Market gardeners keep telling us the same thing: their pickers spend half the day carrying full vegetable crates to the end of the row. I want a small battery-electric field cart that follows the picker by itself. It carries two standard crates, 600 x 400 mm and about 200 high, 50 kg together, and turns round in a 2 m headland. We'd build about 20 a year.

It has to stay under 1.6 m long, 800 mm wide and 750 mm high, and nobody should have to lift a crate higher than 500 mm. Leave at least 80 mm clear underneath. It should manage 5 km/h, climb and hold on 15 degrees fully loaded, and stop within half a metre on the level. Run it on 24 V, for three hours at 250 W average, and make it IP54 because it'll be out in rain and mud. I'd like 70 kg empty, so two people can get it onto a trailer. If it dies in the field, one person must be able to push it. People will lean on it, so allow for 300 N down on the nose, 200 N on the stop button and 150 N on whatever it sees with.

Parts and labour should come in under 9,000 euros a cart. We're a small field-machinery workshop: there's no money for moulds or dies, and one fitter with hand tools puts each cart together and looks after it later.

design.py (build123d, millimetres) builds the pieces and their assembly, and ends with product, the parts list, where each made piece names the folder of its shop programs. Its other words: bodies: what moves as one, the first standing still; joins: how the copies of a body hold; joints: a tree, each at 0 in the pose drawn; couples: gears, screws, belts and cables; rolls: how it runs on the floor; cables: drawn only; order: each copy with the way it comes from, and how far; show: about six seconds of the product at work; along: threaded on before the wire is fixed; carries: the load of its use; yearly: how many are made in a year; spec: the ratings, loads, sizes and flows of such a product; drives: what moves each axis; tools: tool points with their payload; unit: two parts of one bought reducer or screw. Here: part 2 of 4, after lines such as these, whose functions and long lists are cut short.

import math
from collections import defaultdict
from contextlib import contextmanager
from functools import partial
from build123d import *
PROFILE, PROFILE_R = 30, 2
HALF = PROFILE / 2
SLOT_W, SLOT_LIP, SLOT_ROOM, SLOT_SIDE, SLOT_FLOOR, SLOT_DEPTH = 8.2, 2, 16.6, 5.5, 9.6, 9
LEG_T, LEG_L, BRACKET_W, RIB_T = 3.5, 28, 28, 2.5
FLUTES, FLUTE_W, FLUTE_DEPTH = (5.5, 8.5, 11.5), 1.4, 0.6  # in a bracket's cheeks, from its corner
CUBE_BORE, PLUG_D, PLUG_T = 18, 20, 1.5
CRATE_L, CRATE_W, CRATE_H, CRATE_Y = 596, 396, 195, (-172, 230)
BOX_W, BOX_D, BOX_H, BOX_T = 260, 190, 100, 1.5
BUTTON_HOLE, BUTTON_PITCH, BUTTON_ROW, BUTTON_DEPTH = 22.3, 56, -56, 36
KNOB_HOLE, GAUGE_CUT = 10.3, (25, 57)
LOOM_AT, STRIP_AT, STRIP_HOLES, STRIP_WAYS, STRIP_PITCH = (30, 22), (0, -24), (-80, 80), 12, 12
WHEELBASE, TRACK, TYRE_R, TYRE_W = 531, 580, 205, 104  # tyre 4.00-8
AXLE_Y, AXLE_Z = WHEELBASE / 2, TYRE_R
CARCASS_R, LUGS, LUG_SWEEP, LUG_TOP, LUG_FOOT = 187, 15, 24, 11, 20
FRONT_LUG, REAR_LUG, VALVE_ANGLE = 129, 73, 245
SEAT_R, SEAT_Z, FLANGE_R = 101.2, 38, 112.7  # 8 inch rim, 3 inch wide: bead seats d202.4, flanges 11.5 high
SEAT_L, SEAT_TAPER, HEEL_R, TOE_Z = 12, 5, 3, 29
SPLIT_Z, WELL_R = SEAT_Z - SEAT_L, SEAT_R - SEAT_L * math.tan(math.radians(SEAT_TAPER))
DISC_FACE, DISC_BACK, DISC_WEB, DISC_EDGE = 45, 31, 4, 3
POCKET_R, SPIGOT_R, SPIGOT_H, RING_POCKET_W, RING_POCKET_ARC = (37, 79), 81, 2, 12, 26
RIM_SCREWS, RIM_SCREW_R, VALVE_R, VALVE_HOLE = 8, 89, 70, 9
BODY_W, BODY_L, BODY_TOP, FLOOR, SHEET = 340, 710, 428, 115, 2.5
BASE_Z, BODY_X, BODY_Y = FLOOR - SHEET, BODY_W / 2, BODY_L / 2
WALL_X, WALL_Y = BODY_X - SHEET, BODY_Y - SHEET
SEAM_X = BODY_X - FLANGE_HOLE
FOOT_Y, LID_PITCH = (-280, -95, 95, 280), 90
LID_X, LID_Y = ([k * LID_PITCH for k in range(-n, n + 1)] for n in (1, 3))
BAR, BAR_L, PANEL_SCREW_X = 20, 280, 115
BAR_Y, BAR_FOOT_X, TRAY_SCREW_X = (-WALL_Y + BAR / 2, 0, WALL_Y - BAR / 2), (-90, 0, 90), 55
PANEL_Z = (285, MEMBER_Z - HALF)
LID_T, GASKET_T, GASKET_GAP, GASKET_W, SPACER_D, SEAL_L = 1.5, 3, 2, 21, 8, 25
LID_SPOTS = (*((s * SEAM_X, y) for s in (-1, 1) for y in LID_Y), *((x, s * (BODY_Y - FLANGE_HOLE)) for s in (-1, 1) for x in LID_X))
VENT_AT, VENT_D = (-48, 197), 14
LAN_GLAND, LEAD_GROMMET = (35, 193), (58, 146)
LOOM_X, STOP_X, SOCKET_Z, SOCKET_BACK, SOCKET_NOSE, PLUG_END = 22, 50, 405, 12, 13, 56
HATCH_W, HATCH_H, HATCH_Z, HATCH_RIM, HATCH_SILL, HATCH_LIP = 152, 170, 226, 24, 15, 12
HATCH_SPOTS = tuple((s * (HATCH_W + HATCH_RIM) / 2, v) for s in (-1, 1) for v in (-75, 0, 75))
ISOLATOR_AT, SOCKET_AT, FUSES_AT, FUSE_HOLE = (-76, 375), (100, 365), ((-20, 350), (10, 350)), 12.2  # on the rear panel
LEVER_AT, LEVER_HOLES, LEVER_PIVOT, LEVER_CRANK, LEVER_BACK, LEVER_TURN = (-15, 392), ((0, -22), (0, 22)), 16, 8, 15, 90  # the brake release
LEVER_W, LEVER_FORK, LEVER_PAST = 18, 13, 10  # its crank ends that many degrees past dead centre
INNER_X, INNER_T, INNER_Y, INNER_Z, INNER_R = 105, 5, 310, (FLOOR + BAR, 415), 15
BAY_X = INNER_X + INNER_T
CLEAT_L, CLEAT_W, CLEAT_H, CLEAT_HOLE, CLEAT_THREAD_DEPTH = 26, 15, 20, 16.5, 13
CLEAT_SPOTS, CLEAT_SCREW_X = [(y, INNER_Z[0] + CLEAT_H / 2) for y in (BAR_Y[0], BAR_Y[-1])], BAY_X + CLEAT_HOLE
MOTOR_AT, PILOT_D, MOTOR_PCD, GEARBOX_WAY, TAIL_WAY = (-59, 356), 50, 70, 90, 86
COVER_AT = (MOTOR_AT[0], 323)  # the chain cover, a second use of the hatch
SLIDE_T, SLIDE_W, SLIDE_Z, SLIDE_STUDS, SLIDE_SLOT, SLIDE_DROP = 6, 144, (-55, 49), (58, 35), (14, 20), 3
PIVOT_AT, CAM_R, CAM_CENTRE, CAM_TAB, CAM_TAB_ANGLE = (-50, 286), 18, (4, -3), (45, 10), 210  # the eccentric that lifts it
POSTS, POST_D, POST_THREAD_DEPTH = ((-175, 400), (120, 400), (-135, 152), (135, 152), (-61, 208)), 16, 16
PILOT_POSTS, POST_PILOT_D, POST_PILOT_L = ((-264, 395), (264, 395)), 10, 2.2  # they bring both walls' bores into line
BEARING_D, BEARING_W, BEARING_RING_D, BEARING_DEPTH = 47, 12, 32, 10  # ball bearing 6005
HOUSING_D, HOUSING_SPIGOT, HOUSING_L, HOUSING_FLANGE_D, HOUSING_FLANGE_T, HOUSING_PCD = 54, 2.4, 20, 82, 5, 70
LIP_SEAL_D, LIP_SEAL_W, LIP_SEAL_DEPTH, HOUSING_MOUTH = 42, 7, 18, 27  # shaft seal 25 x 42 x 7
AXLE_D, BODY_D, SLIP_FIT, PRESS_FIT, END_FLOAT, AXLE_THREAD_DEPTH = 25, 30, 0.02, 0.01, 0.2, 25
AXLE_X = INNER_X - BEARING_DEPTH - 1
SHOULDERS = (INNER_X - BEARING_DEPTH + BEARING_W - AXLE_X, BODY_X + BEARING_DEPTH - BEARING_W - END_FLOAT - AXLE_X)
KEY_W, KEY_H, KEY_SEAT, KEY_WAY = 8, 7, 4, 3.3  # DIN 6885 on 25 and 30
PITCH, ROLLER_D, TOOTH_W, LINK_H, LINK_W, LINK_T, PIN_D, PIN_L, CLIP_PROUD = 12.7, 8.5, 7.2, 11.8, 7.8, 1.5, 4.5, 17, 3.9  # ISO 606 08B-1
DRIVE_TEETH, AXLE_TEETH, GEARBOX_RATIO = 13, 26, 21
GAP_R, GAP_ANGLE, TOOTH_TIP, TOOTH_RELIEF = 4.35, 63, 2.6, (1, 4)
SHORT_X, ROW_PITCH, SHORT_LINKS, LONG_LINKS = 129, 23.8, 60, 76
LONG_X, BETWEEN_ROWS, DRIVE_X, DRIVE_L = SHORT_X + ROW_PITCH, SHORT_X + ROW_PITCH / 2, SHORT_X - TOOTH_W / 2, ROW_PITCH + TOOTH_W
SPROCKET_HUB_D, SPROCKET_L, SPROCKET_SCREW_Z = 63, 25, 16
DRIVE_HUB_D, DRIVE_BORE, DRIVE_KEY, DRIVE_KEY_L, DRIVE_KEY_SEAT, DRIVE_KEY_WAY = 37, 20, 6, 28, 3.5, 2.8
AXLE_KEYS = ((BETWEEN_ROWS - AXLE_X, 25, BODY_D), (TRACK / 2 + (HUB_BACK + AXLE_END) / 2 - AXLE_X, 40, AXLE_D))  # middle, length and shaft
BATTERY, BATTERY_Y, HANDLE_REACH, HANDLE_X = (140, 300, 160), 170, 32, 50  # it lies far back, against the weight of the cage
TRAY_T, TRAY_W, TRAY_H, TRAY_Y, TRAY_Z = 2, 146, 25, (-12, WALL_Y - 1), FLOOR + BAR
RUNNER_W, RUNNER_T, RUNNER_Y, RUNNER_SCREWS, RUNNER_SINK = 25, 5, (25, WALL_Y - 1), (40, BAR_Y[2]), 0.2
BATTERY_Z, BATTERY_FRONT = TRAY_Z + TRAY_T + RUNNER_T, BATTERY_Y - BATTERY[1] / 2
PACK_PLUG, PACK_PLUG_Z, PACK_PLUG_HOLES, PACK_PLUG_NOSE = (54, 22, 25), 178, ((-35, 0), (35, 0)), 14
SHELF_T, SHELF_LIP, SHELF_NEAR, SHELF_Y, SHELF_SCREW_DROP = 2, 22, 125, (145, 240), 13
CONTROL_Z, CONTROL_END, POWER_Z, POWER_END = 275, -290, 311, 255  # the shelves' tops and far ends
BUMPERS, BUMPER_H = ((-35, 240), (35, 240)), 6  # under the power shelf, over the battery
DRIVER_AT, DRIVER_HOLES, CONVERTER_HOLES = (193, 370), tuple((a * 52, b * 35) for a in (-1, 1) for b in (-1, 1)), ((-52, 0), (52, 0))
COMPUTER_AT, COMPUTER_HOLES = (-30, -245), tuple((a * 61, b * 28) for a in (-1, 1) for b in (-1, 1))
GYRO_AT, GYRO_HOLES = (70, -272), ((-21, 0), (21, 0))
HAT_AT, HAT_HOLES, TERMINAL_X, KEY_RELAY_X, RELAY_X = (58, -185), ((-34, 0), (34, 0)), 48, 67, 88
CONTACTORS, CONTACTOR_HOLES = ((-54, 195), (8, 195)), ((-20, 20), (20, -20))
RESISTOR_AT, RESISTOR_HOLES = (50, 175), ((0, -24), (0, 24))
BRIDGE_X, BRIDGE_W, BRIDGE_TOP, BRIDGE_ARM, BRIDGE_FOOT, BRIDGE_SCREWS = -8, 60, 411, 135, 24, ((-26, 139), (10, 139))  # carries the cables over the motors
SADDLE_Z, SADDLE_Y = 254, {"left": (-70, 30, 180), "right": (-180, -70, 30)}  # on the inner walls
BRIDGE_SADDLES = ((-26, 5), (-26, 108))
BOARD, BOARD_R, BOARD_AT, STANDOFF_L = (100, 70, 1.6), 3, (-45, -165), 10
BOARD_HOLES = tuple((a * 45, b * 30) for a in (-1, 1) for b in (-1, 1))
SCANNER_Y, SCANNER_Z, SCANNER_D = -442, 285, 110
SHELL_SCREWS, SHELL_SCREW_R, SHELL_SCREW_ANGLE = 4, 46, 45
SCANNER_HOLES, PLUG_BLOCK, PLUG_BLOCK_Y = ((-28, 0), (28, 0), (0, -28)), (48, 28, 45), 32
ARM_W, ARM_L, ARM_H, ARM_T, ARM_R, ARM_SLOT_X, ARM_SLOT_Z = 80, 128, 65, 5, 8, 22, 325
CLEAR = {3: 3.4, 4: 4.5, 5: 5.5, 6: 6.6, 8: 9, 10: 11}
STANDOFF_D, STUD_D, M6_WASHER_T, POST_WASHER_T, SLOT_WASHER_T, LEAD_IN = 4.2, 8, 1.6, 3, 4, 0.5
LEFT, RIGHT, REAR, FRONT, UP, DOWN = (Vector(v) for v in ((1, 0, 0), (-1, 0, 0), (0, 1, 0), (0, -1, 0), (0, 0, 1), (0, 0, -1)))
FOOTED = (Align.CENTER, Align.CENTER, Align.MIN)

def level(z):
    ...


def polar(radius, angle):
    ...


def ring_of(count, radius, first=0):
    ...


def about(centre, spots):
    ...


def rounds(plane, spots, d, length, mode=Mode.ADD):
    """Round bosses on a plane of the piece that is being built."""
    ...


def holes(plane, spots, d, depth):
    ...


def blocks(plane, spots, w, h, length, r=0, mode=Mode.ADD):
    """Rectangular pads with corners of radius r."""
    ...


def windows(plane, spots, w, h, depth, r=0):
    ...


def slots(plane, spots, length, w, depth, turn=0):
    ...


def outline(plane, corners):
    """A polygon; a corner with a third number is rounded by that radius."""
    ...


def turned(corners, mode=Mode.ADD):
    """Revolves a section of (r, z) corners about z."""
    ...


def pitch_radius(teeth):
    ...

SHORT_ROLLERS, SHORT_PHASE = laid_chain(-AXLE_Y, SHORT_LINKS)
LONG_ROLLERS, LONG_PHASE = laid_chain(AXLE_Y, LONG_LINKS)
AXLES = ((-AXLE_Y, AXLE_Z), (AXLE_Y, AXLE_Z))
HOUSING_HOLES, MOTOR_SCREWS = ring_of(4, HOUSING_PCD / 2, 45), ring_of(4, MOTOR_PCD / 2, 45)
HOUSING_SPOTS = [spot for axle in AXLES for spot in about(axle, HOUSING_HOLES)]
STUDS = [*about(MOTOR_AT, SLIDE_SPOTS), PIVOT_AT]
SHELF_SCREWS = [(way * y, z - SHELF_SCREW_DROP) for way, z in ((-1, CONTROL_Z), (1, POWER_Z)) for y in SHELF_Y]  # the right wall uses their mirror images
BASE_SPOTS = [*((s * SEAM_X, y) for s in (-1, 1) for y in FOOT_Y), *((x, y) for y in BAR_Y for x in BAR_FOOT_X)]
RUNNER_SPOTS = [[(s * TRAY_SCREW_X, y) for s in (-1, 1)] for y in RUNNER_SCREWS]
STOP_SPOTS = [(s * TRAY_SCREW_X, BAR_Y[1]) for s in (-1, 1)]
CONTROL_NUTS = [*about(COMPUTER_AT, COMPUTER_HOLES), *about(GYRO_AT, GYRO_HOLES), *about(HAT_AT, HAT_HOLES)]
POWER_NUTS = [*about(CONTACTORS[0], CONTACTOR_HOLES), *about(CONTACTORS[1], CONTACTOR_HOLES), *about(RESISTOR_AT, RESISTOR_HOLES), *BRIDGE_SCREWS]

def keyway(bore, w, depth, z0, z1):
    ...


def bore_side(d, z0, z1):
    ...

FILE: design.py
def make_vent_patch():
    with BuildPart() as part:
        Cylinder(VENT_D / 2 + 5, 0.5, align=FOOTED)
    return part.part


def make_grommet():
    with BuildPart() as part:
        turned([(2.6, 2), (6, 2, 1), (6, 0), (4.5, 0), (4.5, -SHEET), (5.2, -SHEET), (4.2, -SHEET - 2.5), (2.6, -SHEET - 2.5)])
    return part.part


def parallel_key(w, h, length):
    with BuildPart() as part:
        with BuildSketch():
            SlotOverall(length, w)
        extrude(amount=h)
        chamfer(part.edges().group_by(Axis.Z)[-1], 0.4)
    return part.part


def make_slot_nut():
    half = [(4, -0.6), (4, -SLOT_LIP), (8, -SLOT_LIP), (8, -SLOT_SIDE), (5, -8)]
    with BuildPart() as part:
        extrude(outline(Plane.YZ, [*half, *((-u, v) for u, v in half[::-1])]), amount=7, both=True)
        Hole(3)
    return part.part


def make_angle_bracket():
    room = BRACKET_W / 2 - RIB_T
    with BuildPart() as part:
        extrude(outline(Plane.XY, [(0, 0), (LEG_L, 0), (LEG_L, PROFILE - LEG_L), (PROFILE - LEG_L, LEG_L), (0, LEG_L)]), amount=BRACKET_W / 2, both=True)
        windows(level(-room), [(LEG_T + HALF, LEG_T + HALF)], PROFILE, PROFILE, 2 * room)
        holes(Plane.XZ, [(HALF, 0)], 8.4, -LEG_T)
        holes(Plane.YZ, [(HALF, 0)], 8.4, LEG_T)
        windows(Plane((11, 11, -HALF), x_dir=(1, -1, 0), z_dir=UP), [(0, 0)], 7, 2.4, PROFILE)  # for the cap's catches
        for s in (-1, 1):
            for reach in FLUTES:
                slots(level(s * BRACKET_W / 2), [polar(reach, 45)], 2 * reach - 5, FLUTE_W, -s * FLUTE_DEPTH, turn=-45)
    return part.part


def make_bracket_cap():
    room, chord = BRACKET_W / 2 - RIB_T, PROFILE / math.sqrt(2)
    across = Plane((0, 0, 0), x_dir=(1, 1, 0), z_dir=(1, -1, 0))
    with BuildPart() as part:
        Cylinder(PROFILE, BRACKET_W + 1)
        fillet(part.edges().filter_by(GeomType.CIRCLE), 1)
        Cylinder(PROFILE - 1.5, 2 * room - 3, mode=Mode.SUBTRACT)
        split(bisect_by=Plane((HALF, HALF, 0), z_dir=(1, 1, 0)))
        for s in (-1, 1):
            catch = [(chord + 1, room - 1.5), (chord + 1, room), (16.7, room), (16.7, room + 0.5), (14.6, room), (14.6, room - 1.5)]
            extrude(outline(across, [(u, s * v) for u, v in catch]), amount=3, both=True)
    return part.part


CUBE_FACES = [Plane(Vector(HALF, HALF, HALF) + way * HALF, z_dir=way) for way in (LEFT, REAR, UP)]


def make_corner_cube():
    with BuildPart() as part:
        Box(PROFILE, PROFILE, PROFILE, align=Align.MIN)
        fillet(part.edges(), 1.5)
        for face in CUBE_FACES:
            holes(face, [(0, 0)], 8.4, -PROFILE)
            holes(face, [(0, 0)], PLUG_D, -PLUG_T)
            holes(face, [(0, 0)], CUBE_BORE, -5)
            holes(face, [(0, 0)], 15, LEG_T - PROFILE)
        windows(level(6), [(HALF, HALF)], 18, 18, 18)
    return part.part


def make_cube_plug():
    with BuildPart() as part:
        turned([(0, 0), (PLUG_D / 2 - 0.1, 0), (PLUG_D / 2 - 0.1, -PLUG_T), (CUBE_BORE / 2, -PLUG_T), (CUBE_BORE / 2, -4.5), (7.8, -4.5), (7.8, -PLUG_T), (0, -PLUG_T)])
    return part.part


def make_crate():
    slat, post, foot = 4, 28, 4
    x, y = CRATE_L / 2 - slat, CRATE_W / 2 - slat
    with BuildPart() as part:
        for s in (-1, 1):
            blocks(Plane.XY, [(s * (x - post / 2), 0)], post, 2 * y, foot)
            blocks(Plane.XZ.offset(s * y), [(0, 41)], CRATE_L, 74, s * slat)
            blocks(Plane.XZ.offset(s * y), [(0, 130)], CRATE_L, 68, s * slat)
            blocks(Plane.YZ.offset(s * x), [(0, 48)], 2 * y, 84, s * slat)
            blocks(Plane.YZ.offset(s * x), [(0, CRATE_H - 37)], 2 * y, 74, s * slat)
            blocks(level(CRATE_H), [(s * (x - 8), 0)], 16, 2 * y, -slat)
            for e in (-1, 1):
                extrude(outline(level(foot), [(s * x, e * y), (s * (x - post), e * y), (s * x, e * (y - post))]), amount=CRATE_H - foot, dir=UP)
        for s in (-1, 1):  # staples, two at each end of a slat
            blocks(Plane.XZ.offset(s * CRATE_W / 2), [(e * (x - post / 2), z) for e in (-1, 1) for z in (22, 60, 112, 148)], 1.5, 11, s * 0.5)
        blocks(level(foot), [(0, k * 79) for k in range(-2, 3)], 2 * x, 66, slat)
    return part.part


# ================================================================== bought: wheels and drive
def tyre_section(inset):
    """The carcass from bead to bead, or the same less its wall."""
    bead, side, shoulder = (SEAT_R, SEAT_Z - 1.5 * inset), (146, TYRE_W / 2 - inset), (176 - inset, 44 - inset / 2)
    lip = (FLANGE_R + 1, bead[1])
    with BuildSketch(Plane.XZ) as sketch:
        with BuildLine():
            for s in (-1, 1):
                points = [(r, s * z) for r, z in (bead, lip, side, shoulder)]
                Line(*points[:2])
                ThreePointArc(*points[1:])
            ThreePointArc(shoulder, (CARCASS_R - inset, 0), (shoulder[0], -shoulder[1]))
            Line(bead, (bead[0], -bead[1]))
        make_face()
    return sketch.sketch


def make_tyre():
    edge = TYRE_W / 2 - 4
    with BuildPart() as envelope:
        with BuildSketch(Plane.XZ):
            with BuildLine():
                ThreePointArc((TYRE_R - 7, edge), (TYRE_R, 0), (TYRE_R - 7, -edge))
                Polyline((TYRE_R - 7, -edge), (150, -edge - 2), (150, edge + 2), (TYRE_R - 7, edge))
            make_face()
        revolve(axis=Axis.Z)
    reach = TYRE_R * math.tan(math.radians(LUG_SWEEP / 2))
    with BuildPart() as lug:
        for r, w in ((150, LUG_FOOT + 6), (TYRE_R + 1, LUG_TOP)):
            k = r / TYRE_R
            add(outline(Plane.YZ.offset(r), [(-reach * k - w * 0.8, 58), (-reach * k + w * 0.8, 58), (reach * k + w * 0.9, 2), (reach * k + w * 0.3, -8), (reach * k - w * 0.7, -3)]))
        loft(ruled=True)
        add(envelope.part, mode=Mode.INTERSECT)
    with BuildPart() as part:
        revolve(tyre_section(0), Axis.Z)
        for s in (-1, 1):  # each bead follows its seat's taper and heel
            turned([(WELL_R, s * TOE_Z), (SEAT_R, s * TOE_Z), (SEAT_R, s * SEAT_Z), (WELL_R, s * SEAT_Z)])
            turned([(SPIGOT_R, s * SPLIT_Z), (WELL_R, s * SPLIT_Z), (SEAT_R, s * SEAT_Z, HEEL_R), (FLANGE_R, s * SEAT_Z), (FLANGE_R, s * DISC_FACE), (SPIGOT_R, s * DISC_FACE)], Mode.SUBTRACT)
        with PolarLocations(0, LUGS, start_angle=LUG_SWEEP / 2):
            add(lug.part)
        with PolarLocations(0, LUGS, start_angle=LUG_SWEEP / 2 + 180 / LUGS):
            add(lug.part.mirror(Plane.XY))
        revolve(tyre_section(6), Axis.Z, mode=Mode.SUBTRACT)
    return part.part


def make_inner_tube():
    with BuildPart() as part:
        revolve(tyre_section(6), Axis.Z)
        revolve(offset(tyre_section(6), -1.2, mode=Mode.PRIVATE), Axis.Z, mode=Mode.SUBTRACT)
        rounds(Plane.YZ.offset(SEAT_R + 0.5), [(0, 0)], 16, 8)
        holes(Plane.YZ.offset(SEAT_R - 1), [(0, 0)], 8, 10)
    return part.part


def make_rim_band():  # keeps the tube out of the rim's split
    toe = WELL_R + (TOE_Z - SPLIT_Z) * math.tan(math.radians(SEAT_TAPER))
    half = [(WELL_R, SPLIT_Z), (toe, TOE_Z), (SEAT_R, TOE_Z)]
    with BuildPart() as part:
        turned([*half, *((r, -z) for r, z in half[::-1])])
        holes(Plane.YZ, [(0, 0)], VALVE_HOLE, FLANGE_R)
    return part.part


def make_valve():
    with BuildPart() as part:
        rounds(Plane.YZ.offset(VALVE_R - 4), [(0, 0)], 8, SEAT_R + 7 - VALVE_R + 4)
        rounds(Plane.XY, [(VALVE_R, 0)], 6, DISC_FACE - 4)
        rounds(level(DISC_FACE - 6), [(VALVE_R, 0)], 8, 18)
        holes(Plane.YZ.offset(VALVE_R - 2), [(0, 0)], 4, SEAT_R)
        holes(Plane.XY, [(VALVE_R, 0)], 3, DISC_FACE - 6)
    return part.part


def make_lip_seal():  # its lips are stretched over the axle
    r, rim, w = AXLE_D / 2, (LIP_SEAL_D + 0.1) / 2, LIP_SEAL_W
    with BuildPart() as part:
        turned([(rim - 2, 0), (rim, 0), (rim, w), (r - 0.1, w), (r + 1, w - 1.5), (r + 1, 4), (r - 0.3, 2), (r + 1, 0.5), (r + 3, 0.5), (r + 3, w - 1.5), (rim - 2, w - 1.5)])
    return part.part


def tip_radius(teeth):
    return round(pitch_radius(teeth) + TOOTH_TIP, 1)


def tooth_row(teeth, z):
    """The section of a row of teeth whose near face is at z, with its flanks relieved toward the tips."""
    tip, (side, depth) = tip_radius(teeth), TOOTH_RELIEF
    return [(tip - depth, z), (tip, z + side), (tip, z + TOOTH_W - side), (tip - depth, z + TOOTH_W)]


def gap_flank(teeth, length=8):
    """Where a flank of the gap on +x leaves the roller's seat, and a point of it beyond the tips."""
    u, v = polar(GAP_R, GAP_ANGLE)
    rise, spread = polar(length, 90 - GAP_ANGLE)
    return (pitch_radius(teeth) - u, v), (pitch_radius(teeth) - u + rise, v + spread)


def cut_teeth(teeth, length):
    (x0, y0), (x1, y1) = gap_flank(teeth)
    with BuildSketch() as gap:
        with BuildLine():
            ThreePointArc((x0, y0), (pitch_radius(teeth) - GAP_R, 0), (x0, -y0))
            Polyline((x0, -y0), (x1, -y1), (x1, y1), (x0, y0))
        make_face()
    with BuildSketch() as gaps:
        with PolarLocations(0, teeth):
            add(gap.sketch)
    extrude(gaps.sketch, amount=length, mode=Mode.SUBTRACT)


def make_axle_sprocket():
    r = SPROCKET_HUB_D / 2
    with BuildPart() as part:
        turned([*tooth_row(AXLE_TEETH, 0), (r, TOOTH_W, 2), (r, SPROCKET_L - 1), (r - 1, SPROCKET_L), *bore_side(BODY_D, 0, SPROCKET_L)])
        cut_teeth(AXLE_TEETH, TOOTH_W)
        keyway(BODY_D, KEY_W, KEY_WAY, 0, SPROCKET_L)
        holes(Plane.YZ, [(0, SPROCKET_SCREW_Z)], 6, r)
    return part.part


def make_drive_sprocket():
    r = DRIVE_HUB_D / 2
    with BuildPart() as part:
        turned([*tooth_row(DRIVE_TEETH, 0), (r, TOOTH_W), (r, ROW_PITCH), *tooth_row(DRIVE_TEETH, ROW_PITCH), *bore_side(DRIVE_BORE, 0, DRIVE_L)])
        cut_teeth(DRIVE_TEETH, DRIVE_L)
        keyway(DRIVE_BORE, DRIVE_KEY, DRIVE_KEY_WAY, 0, DRIVE_L)
        holes(Plane.YZ, [(0, DRIVE_L / 2)], 6, r)
    return part.part


def chain(rollers):
    """Rollers and pins in two rows of waisted link plates, with the connecting link's clip toward the cover; inner and outer plates are drawn as one."""
    pins = [Vector(*p) for p in rollers]
    ways = [(b - a).normalized() for a, b in zip(pins, pins[1:] + pins[:1])]

    def edge_of(side):
        out = [UP.cross(way) * side for way in ways]
        waists = [pin + way * PITCH / 2 + n * (LINK_H / 2 - 1.2) for pin, way, n in zip(pins, ways, out)]
        return Wire([Edge.make_three_point_arc(waists[k - 1], pin + (out[k - 1] + out[k]).normalized() * LINK_H / 2, waists[k]) for k, pin in enumerate(pins)])

    plates = Face(edge_of(-1), [edge_of(1)])
    with BuildPart() as part:
        rounds(level(-LINK_W / 2), rollers, ROLLER_D, LINK_W)
        for s in (-1, 1):
            extrude(Pos(0, 0, s * LINK_W / 2) * plates, amount=2 * LINK_T, dir=UP * s)
        rounds(level(-PIN_L / 2), rollers, PIN_D, PIN_L)
        rounds(level(PIN_L / 2), rollers[-2:], PIN_D, CLIP_PROUD)
        with BuildSketch(level(PIN_L / 2 + 1)):
            SlotCenterPoint((pins[-2] + pins[-1]) / 2, pins[-1], ROLLER_D)
        extrude(amount=1)
    return part.part


def make_short_chain():
    return chain(SHORT_ROLLERS)


def make_long_chain():
    return chain(LONG_ROLLERS)


# The gearmotor, from its mounting face back: gearbox, motor, brake, encoder
GEARBOX_END, MOTOR_END, BRAKE_END, ENCODER_END, FRAME = -88, -193, -219, -237, 86
MOTOR_PLUG, BRAKE_PLUG, ENCODER_PLUG = (59, -160), (-42, -200), (34, -228)  # height above the axis, place along it
RELEASE_PIVOT, RELEASE_EYE, RELEASE_TURN = (28, 36, -208), 58, 12  # the brake's release arm: its pivot, the height of its cable, its swing
(LEVER_EYE,) = about((0, LEVER_PIVOT), [polar(LEVER_CRANK, 90 + LEVER_PAST - LEVER_TURN)])  # the crank pin that both release wires hang on
SHAFT_SHOULDER, SHAFT_END = DRIVE_X - BAY_X, DRIVE_X - BAY_X + DRIVE_L - 0.5


def make_gearbox():
    with BuildPart() as part:
        turned([(0, 4), (PILOT_D / 2 - LEAD_IN, 4), (PILOT_D / 2, 4 - LEAD_IN), (PILOT_D / 2, 0), (40, 0), (40, GEARBOX_END), (0, GEARBOX_END)])
        blocks(level(GEARBOX_END), [(0, 0)], FRAME, FRAME, 10, 8)
        holes(level(-76), [(0, 0)], 68, 54)
        holes(level(4), [(0, 0)], 25.1, -30)
        holes(level(GEARBOX_END), [(0, 0)], 14.1, 14)
        holes(Plane.XY, MOTOR_SCREWS, 6, -14)
    return part.part


def make_gearbox_output():
    with BuildPart() as part:
        turned([(0, -50), (33, -50), (33, -22.1), (12.5, -22.1), (12.5, SHAFT_SHOULDER), (DRIVE_BORE / 2, SHAFT_SHOULDER), (DRIVE_BORE / 2, SHAFT_END - 1), (DRIVE_BORE / 2 - 1, SHAFT_END), (0, SHAFT_END)])
        slots(Plane.YZ.offset(DRIVE_BORE / 2), [(0, (SHAFT_SHOULDER + SHAFT_END) / 2)], DRIVE_KEY_L, DRIVE_KEY, -DRIVE_KEY_SEAT, turn=90)
        holes(level(SHAFT_END), [(0, 0)], 8, -19)
    return part.part


def make_motor_stator():
    with BuildPart() as part:
        blocks(level(GEARBOX_END), [(0, 0)], FRAME, FRAME, -10, 8)
        blocks(level(GEARBOX_END), [(0, 0)], FRAME - 2, FRAME - 2, MOTOR_END - GEARBOX_END, 24)
        blocks(level(MOTOR_PLUG[1] - 6), [(0, MOTOR_PLUG[0] - 7)], 32, 26, -22, 2)
        rounds(level(MOTOR_PLUG[1]), [(0, MOTOR_PLUG[0])], 11, -6)
        holes(level(-180), [(0, 0)], 45, 78)
        holes(level(GEARBOX_END), [(0, 0)], 14.1, MOTOR_END - GEARBOX_END)
    return part.part


def make_motor_rotor():
    with BuildPart() as part:
        turned([(0, -50.5), (10, -50.5), (10, -75.9), (7, -75.9), (7, -104), (22, -104), (22, -178), (7, -178), (7, -197), (28, -197), (28, -202),
                (4, -202), (4, -225), (15, -225), (15, -227), (4, -227), (4, -232), (0, -232)])
    return part.part


def make_brake():
    with BuildPart() as part:
        turned([(7.5, MOTOR_END), (38, MOTOR_END), (38, BRAKE_END, 2), (4.5, BRAKE_END), (4.5, -202.2), (29, -202.2), (29, -196.8), (7.5, -196.8)])
        blocks(Plane.XZ.offset(-BRAKE_PLUG[0]), [(0, BRAKE_PLUG[1])], 10, 10, -8, 2)
        x, y, z = RELEASE_PIVOT
        blocks(level(z - 6), [(x, y - 8)], 16, 24, 12)
        windows(level(z - 6), [(x, y + 2)], 8.2, 12.2, 12)
        blocks(level(MOTOR_END), [(x, (RELEASE_EYE + 26) / 2)], 10, RELEASE_EYE - 14, -3)  # the stop of the cable's sheath
        holes(level(MOTOR_END), [(x, RELEASE_EYE)], 5.2, -3)
        holes(Plane.YZ.offset(x - 8), [(y, z)], 3.1, 16)
    return part.part


def make_release_arm():
    x, y, z = RELEASE_PIVOT
    with BuildPart() as part:
        rounds(Plane.YZ.offset(x - 4), [(y, z)], 8, 8)
        rounds(Plane.YZ.offset(x - 8), [(y, z)], 3, 16)
        blocks(level(z - 2), [(x, (y + RELEASE_EYE + 4) / 2)], 8, RELEASE_EYE + 4 - y, 4)
    return part.part


def make_release_base():
    with BuildPart() as part:
        foot_plate(LEVER_HOLES, 30, 56)
        blocks(level(3), [(0, s * (LEVER_W / 2 + 1.6)) for s in (-1, 1)], 20, 3, LEVER_PIVOT + 5)
        blocks(level(3), [(13.5, 0)], 3, LEVER_W, LEVER_PIVOT - 5.4)  # the handle's rest
        blocks(level(LEVER_PIVOT + 4), [(-7.45, 0)], 5.1, LEVER_W + 1, 4)  # its stop past centre
        rounds(Plane.XY, [(0, 0)], 22, -LEVER_BACK)
        holes(level(3), [(0, s * 3.5) for s in (-1, 1)], 5.2, -LEVER_BACK - 3)
        holes(Plane.XZ.offset(-13), [(0, LEVER_PIVOT)], 5.1, 26)
    return part.part


def make_release_handle():  # it lies along the panel while the brakes are on, and stays out past centre
    with BuildPart() as part:
        rounds(Plane.XZ.offset(-LEVER_W / 2), [(0, LEVER_PIVOT)], 9, LEVER_W)
        rounds(Plane.XZ.offset(-12), [(0, LEVER_PIVOT)], 5, 24)
        extrude(outline(Plane.XZ, [(0, LEVER_PIVOT - 4), (90, LEVER_PIVOT + 8, 2), (90, LEVER_PIVOT + 14, 2), (0, LEVER_PIVOT + 4)]), amount=LEVER_W / 2, both=True)
        windows(Plane.XY, [(0, 0)], 2 * (LEVER_CRANK + 5), LEVER_FORK, 2 * LEVER_PIVOT)  # the wires pass the pivot in this fork
        rounds(Plane.XZ.offset(-LEVER_FORK / 2), [LEVER_EYE], 4, LEVER_FORK)
    return part.part


def make_encoder():
    with BuildPart() as part:
        turned([(4.5, BRAKE_END), (22, BRAKE_END), (22, ENCODER_END, 2), (0, ENCODER_END), (0, ENCODER_END + 3), (17, ENCODER_END + 3), (17, BRAKE_END - 3), (4.5, BRAKE_END - 3)])
        blocks(Plane.XZ.offset(-ENCODER_PLUG[0]), [(0, ENCODER_PLUG[1])], 14, 10, 14, 1)
    return part.part


# ================================================================== bought: electrics
def foot_plate(spots, w, d):
    """A unit's mounting foot, 3 thick, for M4 screws."""
    blocks(Plane.XY, [(0, 0)], w, d, 3, 3)
    holes(Plane.XY, spots, CLEAR[4], 3)


MAIN_FUSE_AT, MAIN_FUSE_HOLES, CHARGE_FUSE_AT = (-20, 135), ((-36, 0), (36, 0)), (45, 135)  # x, z on the battery's rear, behind the hatch


def make_battery():
    """A slide-in pack: its socket lies sunk in its front, and its rear has a bow handle."""
    front, rear, middle = Plane.XZ.offset(BATTERY[1] / 2), Plane.XZ.offset(-BATTERY[1] / 2), HATCH_Z - BATTERY_Z
    with BuildPart() as part:
        Box(*BATTERY, align=FOOTED)
        fillet(part.edges(), 4)
        windows(front, [(0, PACK_PLUG_Z - BATTERY_Z)], 90, 34, -PACK_PLUG_NOSE, 4)
        blocks(rear, [(s * HANDLE_X, middle) for s in (-1, 1)], 20, 20, -HANDLE_REACH, 3)
        blocks(rear.offset(-HANDLE_REACH), [(0, middle)], 2 * HANDLE_X, 20, 9)
        holes(rear, about(MAIN_FUSE_AT, MAIN_FUSE_HOLES), 4, 8)
        holes(rear, [CHARGE_FUSE_AT], 16, 14)
    return part.part


def make_main_fuse():
    with BuildPart() as part:
        foot_plate(MAIN_FUSE_HOLES, 84, 26)
        blocks(level(3), [(0, 0)], 60, 26, 18, 3)
    return part.part


def make_charge_fuse():
    with BuildPart() as part:
        turned([(0, -12), (8, -12), (8, 0), (10, 0), (10, 14, 2), (0, 14)])
    return part.part


PACK_POLES = {"plus": -18, "minus": -4, "charge": 16}
POLE_SPOTS, POLE_D, POLE_L = [(PACK_POLES[name], 0) for name in ("plus", "minus")], 8, PACK_PLUG[2] + SHEET + PACK_PLUG_NOSE


def make_battery_plug():
    w, h, length = PACK_PLUG
    with BuildPart() as part:
        foot_plate(PACK_PLUG_HOLES, 84, 30)
        blocks(Plane.XY, [(0, 0)], w, h, length, 2)
        blocks(Plane.XY, [(0, 0)], w - 2, h - 2, -SHEET - PACK_PLUG_NOSE, 3)
        chamfer(part.edges().group_by(Axis.Z)[0], 1.5)
        holes(level(length), POLE_SPOTS, POLE_D, -POLE_L)
    return part.part


def make_plug_contact():
    with BuildPart() as part:
        rounds(level(PACK_PLUG[2]), [(0, 0)], POLE_D, -POLE_L)
    return part.part


DRIVER_STUDS = {"plus": (CONTACTORS[1][1], 375), "minus": (225, 345)}  # y, z on its face
DRIVER_PLUGS = {"right motor": (162, 404), "left encoder": (182, 404), "left motor": (202, 404)}
DRIVER_SIGNALS = {"CAN": (85, 352), "logic": (95, 352), "precharge": (85, 372), "quick stop": (95, 372), "right encoder": (90, 392)}  # x, z on its front end


def make_motor_driver():
    """Lies on the left inner wall: its x runs forward and its y up."""
    own = lambda spots: [(DRIVER_AT[0] - y, z - DRIVER_AT[1]) for y, z in spots]
    with BuildPart() as part:
        foot_plate(DRIVER_HOLES, 116, 90)
        blocks(level(3), [(0, 0)], 94, 90, 25, 3)
        rounds(level(28), own(DRIVER_STUDS.values()), 10, 10)
        blocks(level(28), own(DRIVER_PLUGS.values()), 16, 14, 10, 2)
        blocks(Plane.YZ.offset(47), [(z - DRIVER_AT[1], INNER_X - x) for x, z in DRIVER_SIGNALS.values()], 12, 8, 6, 1)
    return part.part


def make_contactor():
    with BuildPart() as part:
        with BuildSketch():
            SlotOverall(70, 16, rotation=-45)
        extrude(amount=3)
        holes(Plane.XY, CONTACTOR_HOLES, CLEAR[4], 3)
        turned([(0, 0), (20, 0), (20, 54, 3), (0, 54)])
        rounds(level(54), [(-10, 0), (10, 0)], 8, 14)
        blocks(level(15), [(0, 23)], 12, 10, 18, 1)  # coil and mirror contact
    return part.part


def make_precharge_resistor():
    with BuildPart() as part:
        foot_plate(RESISTOR_HOLES, 20, 60)
        blocks(level(3), [(0, 0)], 18, 36, 13, 2)
        rounds(level(16), [(0, -12), (0, 12)], 5, 4)
    return part.part


FUSE_BACK = 34


def make_control_fuse():
    with BuildPart() as part:
        turned([(0, -FUSE_BACK), (5, -FUSE_BACK), (5, -14), (6, -14), (6, 0), (7.5, 0), (7.5, 12, 1.5), (0, 12)])
    return part.part


def make_isolator():
    with BuildPart() as part:
        turned([(0, 0), (24, 0), (24, -30, 3), (0, -30)])
        rounds(level(-30), [(-12, 0), (12, 0)], 8, -14)
        rounds(Plane.XY, [(0, 0)], 22, 16)
        blocks(level(16), [(0, 0)], 20, 6, 20, 2)
    return part.part


def make_charge_socket():
    with BuildPart() as part:
        turned([(0, -26), (11, -26), (11, 0), (15, 0), (15, 10, 2), (0, 10)])
    return part.part


COMPUTER_PORTS = (-35, 0, 35)  # CAN, 12 V, Ethernet


def make_computer():
    with BuildPart() as part:
        foot_plate(COMPUTER_HOLES, 134, 80)
        blocks(level(3), [(0, 0)], 110, 80, 37, 3)
        windows(level(40), [(0, k * 8) for k in range(-4, 5)], 120, 4.5, -7)
        blocks(Plane.XZ.offset(40), [(x, 18) for x in COMPUTER_PORTS], 16, 14, 4, 1)
    return part.part


def make_gyro():
    with BuildPart() as part:
        foot_plate(GYRO_HOLES, 52, 30)
        blocks(level(3), [(0, 0)], 30, 30, 12, 2)
        rounds(level(15), [(0, 0)], 9, 5)
    return part.part


CONVERTER_PORTS = (-25, 0, 25)  # to the computer, to the scanner, 24 V in


def make_converter():
    with BuildPart() as part:
        foot_plate(CONVERTER_HOLES, 116, 50)
        blocks(level(3), [(0, 0)], 92, 50, 22, 3)
        blocks(level(25), [(x, -15) for x in CONVERTER_PORTS], 12, 10, 5, 1)
    return part.part


HAT_H = 7.5


def make_hat_rail():  # EN 60715, 35 x 7.5
    half = [(13.5, 0), (13.5, HAT_H - 1), (17.5, HAT_H - 1), (17.5, HAT_H), (12.5, HAT_H), (12.5, 1)]
    with BuildPart() as part:
        extrude(outline(Plane.YZ, [*half, *((-u, v) for u, v in half[::-1])]), amount=42, both=True)
        holes(Plane.XY, HAT_HOLES, CLEAR[4], 1)
    return part.part


def rail_module(w, d, h):
    """A housing that hooks under both lips of the top-hat rail."""
    blocks(level(HAT_H - 3), [(0, 0)], w, d, h - HAT_H + 3, 1)
    windows(level(HAT_H), [(0, 0)], w, 35, -1)
    windows(level(HAT_H), [(0, 0)], w, 32, -3)


RELAY = (22.5, 100, HAT_H + 120)
RELAY_PORTS = {"stop": (0, -1, 112), "supply": (0, -1, 85), "quick stop": (6, 1, 116), "board": (-6, 1, 116), "interlocks": (6, 1, 102),
               "first coil": (6, 1, 88), "second coil": (-6, 1, 88)}  # x, which end, height
KEY_RELAY, KEY_RELAY_PORTS = (16, 80, 68), {"first fuse": (-4, 32), "second fuse": (4, 32), "out": (0, -4), "key": (0, -30)}
TERMINAL, TERMINAL_PORTS = (18, 80, 48), {"minus": (-4, 34), "logic": (4, 34), "board": (0, 21), "in": (0, 8), "converter": (0, -12), "relay": (0, -32)}


def make_safety_relay():
    w, d, h = RELAY
    with BuildPart() as part:
        rail_module(w, d - 8, h)
        for x, end, z in RELAY_PORTS.values():
            blocks(Plane.XZ.offset(-end * d / 2), [(x, z)], 9, 10, 4 * end)
    return part.part


def top_wired_module(size, ports):
    w, d, h = size
    with BuildPart() as part:
        rail_module(w, d, h - 4)
        blocks(level(h - 4), list(ports.values()), 7, 9, 4)
    return part.part


def make_key_relay():
    return top_wired_module(KEY_RELAY, KEY_RELAY_PORTS)


def make_terminal_block():
    return top_wired_module(TERMINAL, TERMINAL_PORTS)


def make_scanner_foot():
    with BuildPart() as part:
        turned([(0, 0), (SCANNER_D / 2 - 2, 0), (SCANNER_D / 2, 2), (SCANNER_D / 2, 7), (0, 7)])
        blocks(Plane.XY, [(0, PLUG_BLOCK_Y)], *PLUG_BLOCK[:2], -PLUG_BLOCK[2], 3)
        rounds(level(-PLUG_BLOCK[2]), [(s * 16, PLUG_BLOCK_Y) for s in (-1, 1)], 14, -12)  # M12 plugs
        holes(Plane.XY, SCANNER_HOLES, 4, 6.5)
    return part.part


def make_scanner_shell():
    with BuildPart() as part:
        turned([(0, 7), (SCANNER_D / 2 - 1, 7), (SCANNER_D / 2 - 1, 9), (28, 22), (0, 22)])
        spots = ring_of(SHELL_SCREWS, SHELL_SCREW_R, SHELL_SCREW_ANGLE)  # its own screws, in counterbores
        holes(level(9), spots, 6, 13)
        rounds(level(9), spots, 4.5, 1.5)
    return part.part


def make_scanner_hood():
    with BuildPart() as part:
        turned([(0, 22), (25, 22), (30, 62), (30, 68, 3), (0, 68)])
    return part.part


def panel_part(face, depth=BUTTON_DEPTH, d=22):
    """A control for a round panel hole: its section above the panel, and a threaded barrel below."""
    with BuildPart() as part:
        turned([(0, -depth), (d / 2 - 2, -depth), (d / 2 - 2, -18), (d / 2, -18), (d / 2, 0), *face])
    return part.part


def make_button_bezel():
    return panel_part([(15, 0), (15, 7), (13.5, 11), (11.5, 11), (11.5, 6), (0, 6)])


def make_button_cap():
    with BuildPart() as part:
        turned([(0, 6), (11.3, 6), (11.3, 12.5, 1.5), (0, 12.5)])
    return part.part


def make_lamp():
    return panel_part([(14.5, 0), (14.5, 10, 3), (0, 11)])


def make_stop_collar():
    return panel_part([(15, 0), (15, 4), (14, 5), (14, 22), (0, 22)])

def make_stop_head():
    with BuildPart() as part:
        turned([(0, 22), (14, 22), (15, 24), (15, 41, 3), (0, 42)])
    return part.part


def make_knob_base():
    return panel_part([(9, 0), (9, 10), (7, 15), (0, 15)], d=10)


def make_knob():
    with BuildPart() as part:
        turned([(0, 15), (8, 15), (7.5, 31, 2), (0, 31)])
    return part.part


def make_key_switch():
    return panel_part([(13, 0), (13, 4, 1.5), (0, 4)])


def make_key():
    with BuildPart() as part:
        rounds(level(4), [(0, 0)], 11, 8)
        extrude(outline(Plane.XZ, [(-8, 8), (36, 8, 3), (36, 27, 3), (-8, 27, 3)]), amount=2.5, both=True)
        slots(Plane.XZ.offset(-3), [(22, 19)], 18, 6, 6)
    return part.part


def make_gauge():
    w, d = GAUGE_CUT[0] - 0.2, GAUGE_CUT[1] - 0.2
    with BuildPart() as part:
        blocks(Plane.XY, [(0, 0)], w + 4, d + 4, 2.5, 1)
        blocks(Plane.XY, [(0, 0)], w, d, -BUTTON_DEPTH)
        for s in (-1, 1):
            extrude(outline(Plane.XZ, [(s * w / 2, -BOX_T), (s * (w / 2 + 0.6), -BOX_T), (s * w / 2, -8)]), amount=6, both=True)
    return part.part


STRIP_H = 35


def make_terminal_strip():
    with BuildPart() as part:
        foot_plate([(x, 0) for x in STRIP_HOLES], 2 * STRIP_HOLES[1] + 12, 24)
        blocks(level(3), [(0, 0)], STRIP_WAYS * STRIP_PITCH + 4, 24, STRIP_H - 3, 1)
        windows(level(STRIP_H), [((k - STRIP_WAYS / 2) * STRIP_PITCH, 0) for k in range(1, STRIP_WAYS)], 1.5, 24, -6)
    return part.part


# ================================================================== assembly: every copy, in the order in which it goes on
# Screws and set screws go in with medium thread locker, which also seals those through the body; it is not among the joins
places, bodies, joins, steps = defaultdict(list), defaultdict(list), [], [[]]
station = Location()  # turned half round while the right drive is built


def at(x, y, z, up=UP, along=None):
    return Location(Plane((x, y, z), x_dir=along or (LEFT if abs(up.X) < 0.9 else REAR), z_dir=up))


def heading(way):
    return tuple(round(v, 4) + 0.0 for v in Plane(station).from_local_coords(way))


def put(piece, spots, travel=40, way=None, body="chassis", join=None, parts=(), **how):
    """Places copies of a piece, with the other parts of its bought unit as (piece, body[, place]).
    Each comes in along its own z, or from the way given. Returns the copies' names."""
    spots, names, batches = spots if isinstance(spots, list) else [spots], [], defaultdict(list)
    for spot in spots:
        source = heading(way or Plane(spot).z_dir)
        for name, carrier, *place in ((piece, body), *parts):
            places[name].append(station * (place[0] if place else spot))
            names.append(f"{name}-{len(places[name])}")
            bodies[carrier].append(names[-1])
            batches[source].append(names[-1])
    steps[-1] += [{"put": batch, **(how or {"from": source, "travel": travel})} for source, batch in batches.items()]
    if join:
        joins.extend([name, *join] for name in names[:: 1 + len(parts)])
    return names


@contextmanager
def group(name, way, travel, then=None):
    """What is put inside is built aside, and comes in as one; then is a second move on its way out."""
    steps.append([])
    yield
    inner = steps.pop()
    how = {"path": [heading(way * travel), heading(then)]} if then else {"from": heading(way), "travel": travel}
    steps[-1] += [{"group": name, "steps": inner}, {"put": ["@" + name], **how}]


def screws(d, length, spots, body="chassis"):
    return put(f"Screw M{d}x{length}", spots, length + 4, body=body)


def clinch(d, sheet, spots, body="chassis"):
    return put(f"Clinch nut M{d}", spots, 8, body=body, join=(sheet, "press"))


def on_wall(x, spots, up=LEFT, along=None):
    return [at(x, y, z, up, along) for y, z in spots]


def on_level(z, spots, up=UP):
    return [at(x, y, z, up) for x, y in spots]


def on_end(y, spots, up):
    return [at(x, y, z, up) for x, z in spots]


def on_axle(x, y, phase, up=LEFT):
    return at(x, y, AXLE_Z, up, Vector(0, *polar(1, phase)))


def key_phase(phase):
    """The tooth gap that lies nearest to the valve's side of the wheel."""
    tooth = 360 / AXLE_TEETH
    return phase + round((180 - VALVE_ANGLE - phase) / tooth) * tooth


AXLE_SEATS = ((-AXLE_Y, key_phase(SHORT_PHASE)), (AXLE_Y, key_phase(LONG_PHASE)))
SIDES = {"left": (0, ("front left wheel", "rear left wheel")), "right": (180, ("rear right wheel", "front right wheel"))}
drive_parts, housings, tyres = {}, {}, {}
SQUEEZE, BOARD_Z = (GASKET_T - GASKET_GAP) / 2, CONTROL_Z - SHELF_T + STANDOFF_L


def sealed(copy, *others):
    """Seams that are laid in non-setting sealant: the screws hold them, and they come apart again. Listed as glued"""
    joins.extend([copy, other, "glue"] for other in others)


def post_screws(x, out):
    screws(6, 16, on_wall(x, POSTS, out))
    put("Post washer", on_wall(x, PILOT_POSTS, out), 10)
    screws(6, 16, on_wall(x + out.X * POST_WASHER_T, PILOT_POSTS, out))


def saddles(piece, spots):
    put(piece, spots, 30)
    screws(4, 8, [spot * Pos(0, 0, 3) for spot in spots])


def fit_cover(spot, bumpers=()):
    """The battery hatch or a chain cover, on its gasket and spacers."""
    spots, seat = [spot * Pos(u, v) for u, v in HATCH_SPOTS], spot * Pos(0, 0, GASKET_GAP)
    put("Hatch gasket", spot * Pos(0, 0, -SQUEEZE))
    put("Gasket spacer", spots, 10)
    if bumpers:
        with group("battery hatch", Plane(spot).z_dir, 40):
            (cover,) = put("Hatch", seat)
            put("Bumper", [seat * Pos(u, v) for u, v in bumpers], 10, -Plane(spot).z_dir, join=(cover, "glue"))
    else:
        put("Hatch", seat)
    screws(5, 10, [place * Pos(0, 0, GASKET_GAP + LID_T) for place in spots])


def inner_side(side, unit, unit_holes):
    """An inner wall with its studs, bearing housings, posts, cleats and saddles, and the unit that it cools."""
    with group(f"{side} inner wall", LEFT, 120):
        (wall,) = put("Inner wall", at(INNER_X, 0, 0, LEFT))
        put("Stud M8x25", on_wall(INNER_X, STUDS), 30, RIGHT, join=(wall, "press"))
        clinch(5, wall, on_wall(BAY_X, HOUSING_SPOTS))
        housings[side] = put("Bearing housing", on_wall(INNER_X, AXLES, RIGHT), 20)
        screws(5, 12, on_wall(INNER_X - HOUSING_FLANGE_T, HOUSING_SPOTS, RIGHT))
        put("Spacer post", on_wall(BAY_X, POSTS), 20)
        put("Pilot post", on_wall(BAY_X, PILOT_POSTS), 20)
        post_screws(INNER_X, RIGHT)
        put("Wall cleat", [at(BAY_X, y, z) for y, z in CLEAT_SPOTS], 20, LEFT)  # flush with the wall's lower edge
        screws(6, 16, on_wall(INNER_X, CLEAT_SPOTS, RIGHT))
        saddles("Loom saddle", on_wall(INNER_X, [(y, SADDLE_Z) for y in SADDLE_Y[side]], RIGHT, UP))
        put(unit, at(INNER_X, *DRIVER_AT, RIGHT, FRONT), 50)
        screws(4, 8, on_wall(INNER_X - 3, about(DRIVER_AT, unit_holes), RIGHT))


def drive_side(side, wheels):
    """Gearmotor, axles and chains go in while the bay is open; the side wall closes it."""
    output, rotor, motor_at = f"{side} drive", f"{side} rotor", partial(at, y=MOTOR_AT[0], z=MOTOR_AT[1], up=LEFT)
    with group(f"{side} gearmotor", LEFT, 25, then=UP * 120):
        unit = put("Gearbox", motor_at(BAY_X), 60, RIGHT, parts=[("Gearbox output", output), ("Motor stator", "chassis"), ("Motor rotor", rotor), ("Brake", "chassis"),
                                                                 ("Release arm", f"{side} release"), ("Encoder", "chassis")])
        put("Motor plate", motor_at(BAY_X), 50)
        put("Countersunk screw M6x16", on_wall(BAY_X + SLIDE_T, about(MOTOR_AT, MOTOR_SCREWS)), 20)
        put("Drive key", motor_at(BAY_X) * at(DRIVE_BORE / 2 - DRIVE_KEY_SEAT, 0, (SHAFT_SHOULDER + SHAFT_END) / 2, LEFT, UP), 10, body=output)
        (driver,) = put("Drive sprocket", motor_at(DRIVE_X), 45, body=output)
        put("Set screw M6x6", motor_at(BETWEEN_ROWS) * at(DRIVE_BORE / 2 - DRIVE_KEY_SEAT + DRIVE_KEY + 6, 0, 0, LEFT), 20, body=output)
    put("Eccentric", on_wall(BAY_X, [PIVOT_AT]), 25)
    put("Slot washer", on_wall(BAY_X + SLIDE_T, STUDS), 20)
    put("Lock nut M8", on_wall(BAY_X + SLIDE_T + SLOT_WASHER_T, STUDS), 15)
    sprockets, rings = [], {RIGHT.X: [], LEFT.X: []}
    for (y, phase), wheel, row, hub_way in zip(AXLE_SEATS, wheels, (SHORT_X, LONG_X), (LEFT, RIGHT)):
        with group(f"{wheel} axle", LEFT, 80):
            axle, sprocket = on_axle(AXLE_X, y, phase), on_axle(row - hub_way.X * TOOTH_W / 2, y, phase, hub_way)
            (shaft,) = put("Axle", axle, body=wheel)
            put("Sprocket key", axle * at(BODY_D / 2 - KEY_SEAT, 0, AXLE_KEYS[0][0], LEFT, UP), 10, body=wheel)
            sprockets += put("Axle sprocket", sprocket, 70, RIGHT, body=wheel)
            put("Set screw M6x6", sprocket * at(BODY_D / 2 - KEY_SEAT + KEY_H + 6, 0, SPROCKET_SCREW_Z, LEFT), 20, body=wheel)
            for z, way, travel in ((SHOULDERS[0] - BEARING_W, RIGHT, 20), (SHOULDERS[1], LEFT, 180)):
                rings[way.X] += put("Bearing inner ring", axle * Pos(0, 0, z), travel, way, body=wheel, join=(shaft, "press"), parts=[("Bearing outer ring", "chassis")])[1:]
    chains = put("Short chain", at(SHORT_X, 0, 0, LEFT), in_place="threaded") + put("Long chain", at(LONG_X, 0, 0, LEFT), in_place="threaded")
    with group(f"{side} side wall", LEFT, 200):
        (wall,) = put("Side wall", at(WALL_X, 0, 0, LEFT))
        clinch(6, wall, on_level(FLOOR + SHEET, [(SEAM_X, y) for y in FOOT_Y]))
        clinch(5, wall, on_level(BODY_TOP - SHEET, [(SEAM_X, y) for y in LID_Y], DOWN) + on_wall(WALL_X, HOUSING_SPOTS + about(COVER_AT, HATCH_SPOTS), RIGHT))
        for s in (-1, 1):
            clinch(6, wall, on_end(s * (WALL_Y - SHEET), [(SEAM_X, z) for z in PANEL_Z], FRONT * s))
    post_screws(BODY_X, LEFT)
    for spot, wheel in zip(on_wall(BODY_X, AXLES), wheels):
        with group(f"{wheel} housing", LEFT, 180):
            (housing,) = put("Bearing housing", spot)
            put("Lip seal", spot * Pos(0, 0, LIP_SEAL_DEPTH - LIP_SEAL_W), 25, RIGHT, join=(housing, "press"))
        sealed(housing, wall)
        housings[side].append(housing)
    joins.extend([ring, housing, "press"] for ring, housing in zip(rings[RIGHT.X] + rings[LEFT.X], housings[side]))  # a light fit, K7
    screws(5, 10, on_wall(BODY_X + HOUSING_FLANGE_T, HOUSING_SPOTS))
    fit_cover(at(BODY_X, *COVER_AT, LEFT))  # behind it the chains are tensioned and oiled
    drive_parts[side] = dict(wall=wall, output=unit[1], stator=unit[2], rotor=unit[3], driver=driver, sprockets=sprockets, chains=chains)


def mount(piece, z, centre, spots, length=8):
    """A unit that stands on a sheet, and its M4 screws."""
    names = put(piece, at(*centre, z), 80)
    screws(4, length, on_level(z + 3, about(centre, spots)))
    return names


def cable_gland(d, spot, wall):
    put(f"Gland M{d}", spot, 12)
    put(f"Gland nut M{d}", spot * at(0, 0, -wall, DOWN), 10)


def fit_shelf(piece, z, nuts):
    (sheet,) = put(piece, at(0, 0, z - SHELF_T))
    clinch(4, sheet, on_level(z - SHELF_T, nuts, DOWN))
    for s in (-1, 1):
        clinch(5, sheet, on_wall(s * (INNER_X - SHELF_T), [spot for spot in SHELF_SCREWS if spot[1] == z - SHELF_SCREW_DROP], RIGHT * s))
    return sheet


# Base, with the battery's guides and plug
(base,) = put("Base plate", at(0, 0, BASE_Z))
put("Floor bar", on_level(FLOOR, [(0, y) for y in BAR_Y]))
screws(6, 16, on_level(BASE_Z, [spot for spot in BASE_SPOTS if abs(spot[0]) < SEAM_X], DOWN))
with group("battery tray", UP, 40):
    (tray,) = put("Battery tray", at(0, 0, TRAY_Z))
    clinch(5, tray, on_level(TRAY_Z, RUNNER_SPOTS[0], DOWN))
put("Battery runner", on_level(TRAY_Z + TRAY_T, [(s * TRAY_SCREW_X, 0) for s in (-1, 1)]))
put("Countersunk screw M5x16", on_level(BATTERY_Z - RUNNER_SINK, RUNNER_SPOTS[0] + RUNNER_SPOTS[1]), 20)
with group("battery stop", UP, 40):
    (sheet,) = put("Battery stop", at(0, BATTERY_FRONT, 0, FRONT))
    plug_spots = about((0, PACK_PLUG_Z), PACK_PLUG_HOLES)
    clinch(4, sheet, on_end(BATTERY_FRONT, plug_spots, REAR))
    spot = at(0, BATTERY_FRONT - SHEET, PACK_PLUG_Z, FRONT)
    put("Battery plug", spot, 25, parts=[("Plug contact", "chassis", spot * Pos(*pole)) for pole in POLE_SPOTS])
    screws(4, 8, on_end(BATTERY_FRONT - SHEET - 3, plug_spots, FRONT))
screws(5, 12, on_level(TRAY_Z + TRAY_T + SHEET, STOP_SPOTS))

# The drive frame is built aside from the inside outward, so that every screw is driven from an open side
with group("drive frame", UP, 220):
    inner_side("left", "Motor driver", DRIVER_HOLES)
    with group("power shelf", RIGHT, 60):
        sheet = fit_shelf("Power shelf", POWER_Z, POWER_NUTS)
        put("Bumper", on_level(POWER_Z - SHELF_T, BUMPERS), 10, DOWN, join=(sheet, "glue"))
        for spot in CONTACTORS:
            mount("Contactor", POWER_Z, spot, CONTACTOR_HOLES)
        mount("Precharge resistor", POWER_Z, RESISTOR_AT, RESISTOR_HOLES)
    with group("control shelf", RIGHT, 60):
        sheet = fit_shelf("Control shelf", CONTROL_Z, CONTROL_NUTS)
        put("Standoff", on_level(CONTROL_Z - SHELF_T, about(BOARD_AT, BOARD_HOLES)), 14, DOWN, join=(sheet, "press"))
        put("IO board", at(*BOARD_AT, BOARD_Z))
        screws(3, 6, on_level(BOARD_Z + BOARD[2], about(BOARD_AT, BOARD_HOLES)))
        mount("Computer", CONTROL_Z, COMPUTER_AT, COMPUTER_HOLES)
        mount("Gyro", CONTROL_Z, GYRO_AT, GYRO_HOLES)
        (hat,) = put("Top-hat rail", at(*HAT_AT, CONTROL_Z))
        screws(4, 8, on_level(CONTROL_Z + 1, about(HAT_AT, HAT_HOLES)))
        for piece, x in (("Terminal block", TERMINAL_X), ("Key relay", KEY_RELAY_X), ("Safety relay", RELAY_X)):
            put(piece, at(x, HAT_AT[1], CONTROL_Z), 90, LEFT, join=(hat, "clamp"))
    screws(5, 10, on_wall(BAY_X, SHELF_SCREWS))
    station = Rot(0, 0, SIDES["right"][0])
    inner_side("right", "Converter", CONVERTER_HOLES)
    screws(5, 10, on_wall(BAY_X, [(-y, z) for y, z in SHELF_SCREWS]))
    for side, (turn, wheels) in SIDES.items():
        station = Rot(0, 0, turn)
        drive_side(side, wheels)
    station = Location()
    with group("cable bridge", UP, 120):
        (sheet,) = put("Cable bridge", at(0, SHELF_NEAR + SHELF_T, 0, FRONT))
        clinch(4, sheet, on_level(BRIDGE_TOP - SHELF_T, BRIDGE_SADDLES, DOWN))
        saddles("Flat saddle", on_level(BRIDGE_TOP, BRIDGE_SADDLES))
    screws(4, 8, on_level(POWER_Z + SHELF_T, BRIDGE_SCREWS))
screws(6, 10, on_level(BASE_Z, [spot for spot in BASE_SPOTS if abs(spot[0]) == SEAM_X], DOWN))
screws(6, 30, on_level(INNER_Z[0] + CLEAT_H, [(s * CLEAT_SCREW_X, y) for s in (-1, 1) for y, _ in CLEAT_SPOTS]))
walls = [parts["wall"] for parts in drive_parts.values()]
sealed(base, *walls)

# End panels, battery, hatch, lid and scanner
lid_nuts = lambda s: on_level(BODY_TOP - SHEET, [(x, y) for x, y in LID_SPOTS if s * y > LID_Y[-1]], DOWN)
with group("front panel", FRONT, 60):
    (sheet,) = put("Front panel", at(0, -WALL_Y, 0, FRONT))
    clinch(5, sheet, lid_nuts(-1))
    clinch(6, sheet, on_end(-WALL_Y, [(s * ARM_SLOT_X, ARM_SLOT_Z) for s in (-1, 1)], REAR))
    put("Vent patch", on_end(-WALL_Y, [VENT_AT], REAR), 10, join=(sheet, "glue"))
    put("Grommet", on_end(-BODY_Y, [LEAD_GROMMET], FRONT), 10, join=(sheet, "snap"))  # squeezed through its hole
    cable_gland(12, *on_end(-BODY_Y, [LAN_GLAND], FRONT), SHEET)
    sockets = dict(zip(("Stop", "Loom"), on_end(-BODY_Y, [(STOP_X, SOCKET_Z), (LOOM_X, SOCKET_Z)], FRONT)))
    for name, spot in sockets.items():
        put(f"{name} socket", spot, 16)
        put("Gland nut M16", spot * at(0, 0, -SHEET, DOWN), 14)
sealed(sheet, base, *walls)
with group("rear panel", REAR, 70):
    (sheet,) = put("Rear panel", at(0, WALL_Y, 0, REAR, RIGHT))
    clinch(5, sheet, lid_nuts(1) + on_end(WALL_Y, about((0, HATCH_Z), HATCH_SPOTS), FRONT))
    put("Isolator", on_end(WALL_Y, [ISOLATOR_AT], REAR), 45, FRONT)
    put("Charge socket", on_end(BODY_Y, [SOCKET_AT], REAR), 32)
    put("Ring nut M22", on_end(BODY_Y, [ISOLATOR_AT], REAR) + on_end(WALL_Y, [SOCKET_AT], FRONT))
    put("Control fuse", on_end(BODY_Y, FUSES_AT, REAR))
    put("Fuse holder nut", on_end(WALL_Y, FUSES_AT, FRONT))
    clinch(4, sheet, on_end(WALL_Y, about(LEVER_AT, LEVER_HOLES), FRONT))
    lever = put("Release lever base", on_end(BODY_Y, [LEVER_AT], REAR), 25, parts=[("Release lever", "release lever")])
    screws(4, 8, on_end(BODY_Y + 3, about(LEVER_AT, LEVER_HOLES), REAR))
sealed(sheet, base, *walls)
for s in (-1, 1):
    screws(6, 10, on_end(s * BODY_Y, [(x, PANEL_Z[0]) for x in (-SEAM_X, SEAM_X)], REAR * s))
    screws(6, 16, on_end(s * BODY_Y, [(x, FLOOR + BAR / 2) for x in (-PANEL_SCREW_X, PANEL_SCREW_X)], REAR * s))
for s, wall in zip((1, -1), walls):
    put("Corner seal", [at(s * (BODY_X - 1 - SEAL_L / 2), e * (WALL_Y - SHEET), z) for e in (-1, 1) for z in (FLOOR + SHEET, BODY_TOP - SHEET)], join=(wall, "glue"), in_place="poured")
with group("battery", REAR, 350):
    pack_rear = lambda spots, lift=0: on_end(BATTERY_FRONT + BATTERY[1] + lift, about((0, BATTERY_Z), spots), REAR)
    put("Battery", at(0, BATTERY_Y, BATTERY_Z), parts=[("Main fuse", "chassis", *pack_rear([MAIN_FUSE_AT])), ("Charge fuse", "chassis", *pack_rear([CHARGE_FUSE_AT]))])
    screws(4, 8, pack_rear(about(MAIN_FUSE_AT, MAIN_FUSE_HOLES), 3))
fit_cover(at(0, BODY_Y, HATCH_Z, REAR), [(s * HANDLE_X, 0) for s in (-1, 1)])  # its bumpers press the battery home on its plug
put("Lid gasket", at(0, 0, BODY_TOP - SQUEEZE))
put("Gasket spacer", on_level(BODY_TOP, LID_SPOTS), 10)
put("Lid", at(0, 0, BODY_TOP + GASKET_GAP))
screws(5, 10, on_level(BODY_TOP + GASKET_GAP + LID_T, LID_SPOTS))
put("Scanner bracket", at(0, SCANNER_Y, SCANNER_Z - ARM_T), 40, FRONT)
screws(6, 12, on_end(-BODY_Y - ARM_T, [(s * ARM_SLOT_X, ARM_SLOT_Z) for s in (-1, 1)], FRONT))
put("Scanner foot", at(0, SCANNER_Y, SCANNER_Z), 80, parts=[("Scanner shell", "chassis"), ("Scanner hood", "chassis")])
screws(4, 10, on_level(SCANNER_Z - ARM_T, about((0, SCANNER_Y), SCANNER_HOLES), DOWN))


# Deck and cage
def fit_rail(piece, start, along, length, nuts=(), way=UP):
    """A rail with its slot nuts slid in; each nut is given by a point on the rail's face and the way that face looks."""
    if not nuts:
        return put(piece, at(*start, along), 40, way)
    with group(f"{piece.lower()} {len(places[piece]) + 1}", way, 40):
        names = put(piece, at(*start, along))
        put("Slot nut", [at(*point, face, along) for point, face in nuts], length + 10, along)
    return names


def leg_screw(d, length, spot):
    """A screw in a bracket's leg, whose hole passes M8; an M6 gets a washer."""
    if d == 6:
        put("Washer M6", spot, 10)
        spot = spot * Pos(0, 0, M6_WASHER_T)
    screws(d, length, spot)


def fit_bracket(corner, a, b, sizes):
    """An angle bracket whose legs run from its corner along a and b, the screw in each leg, and the cap."""
    place, out = at(*corner, a.cross(b), a), (a + b).normalized()
    (bracket,) = put("Angle bracket", place, 15, out)
    for leg, head, size in zip((a, b), (b, a), sizes):
        if size:
            leg_screw(*size, at(*(Vector(corner) + leg * HALF + head * LEG_T), head))
    return partial(put, "Bracket cap", place, 15, out, join=(bracket, "snap"))
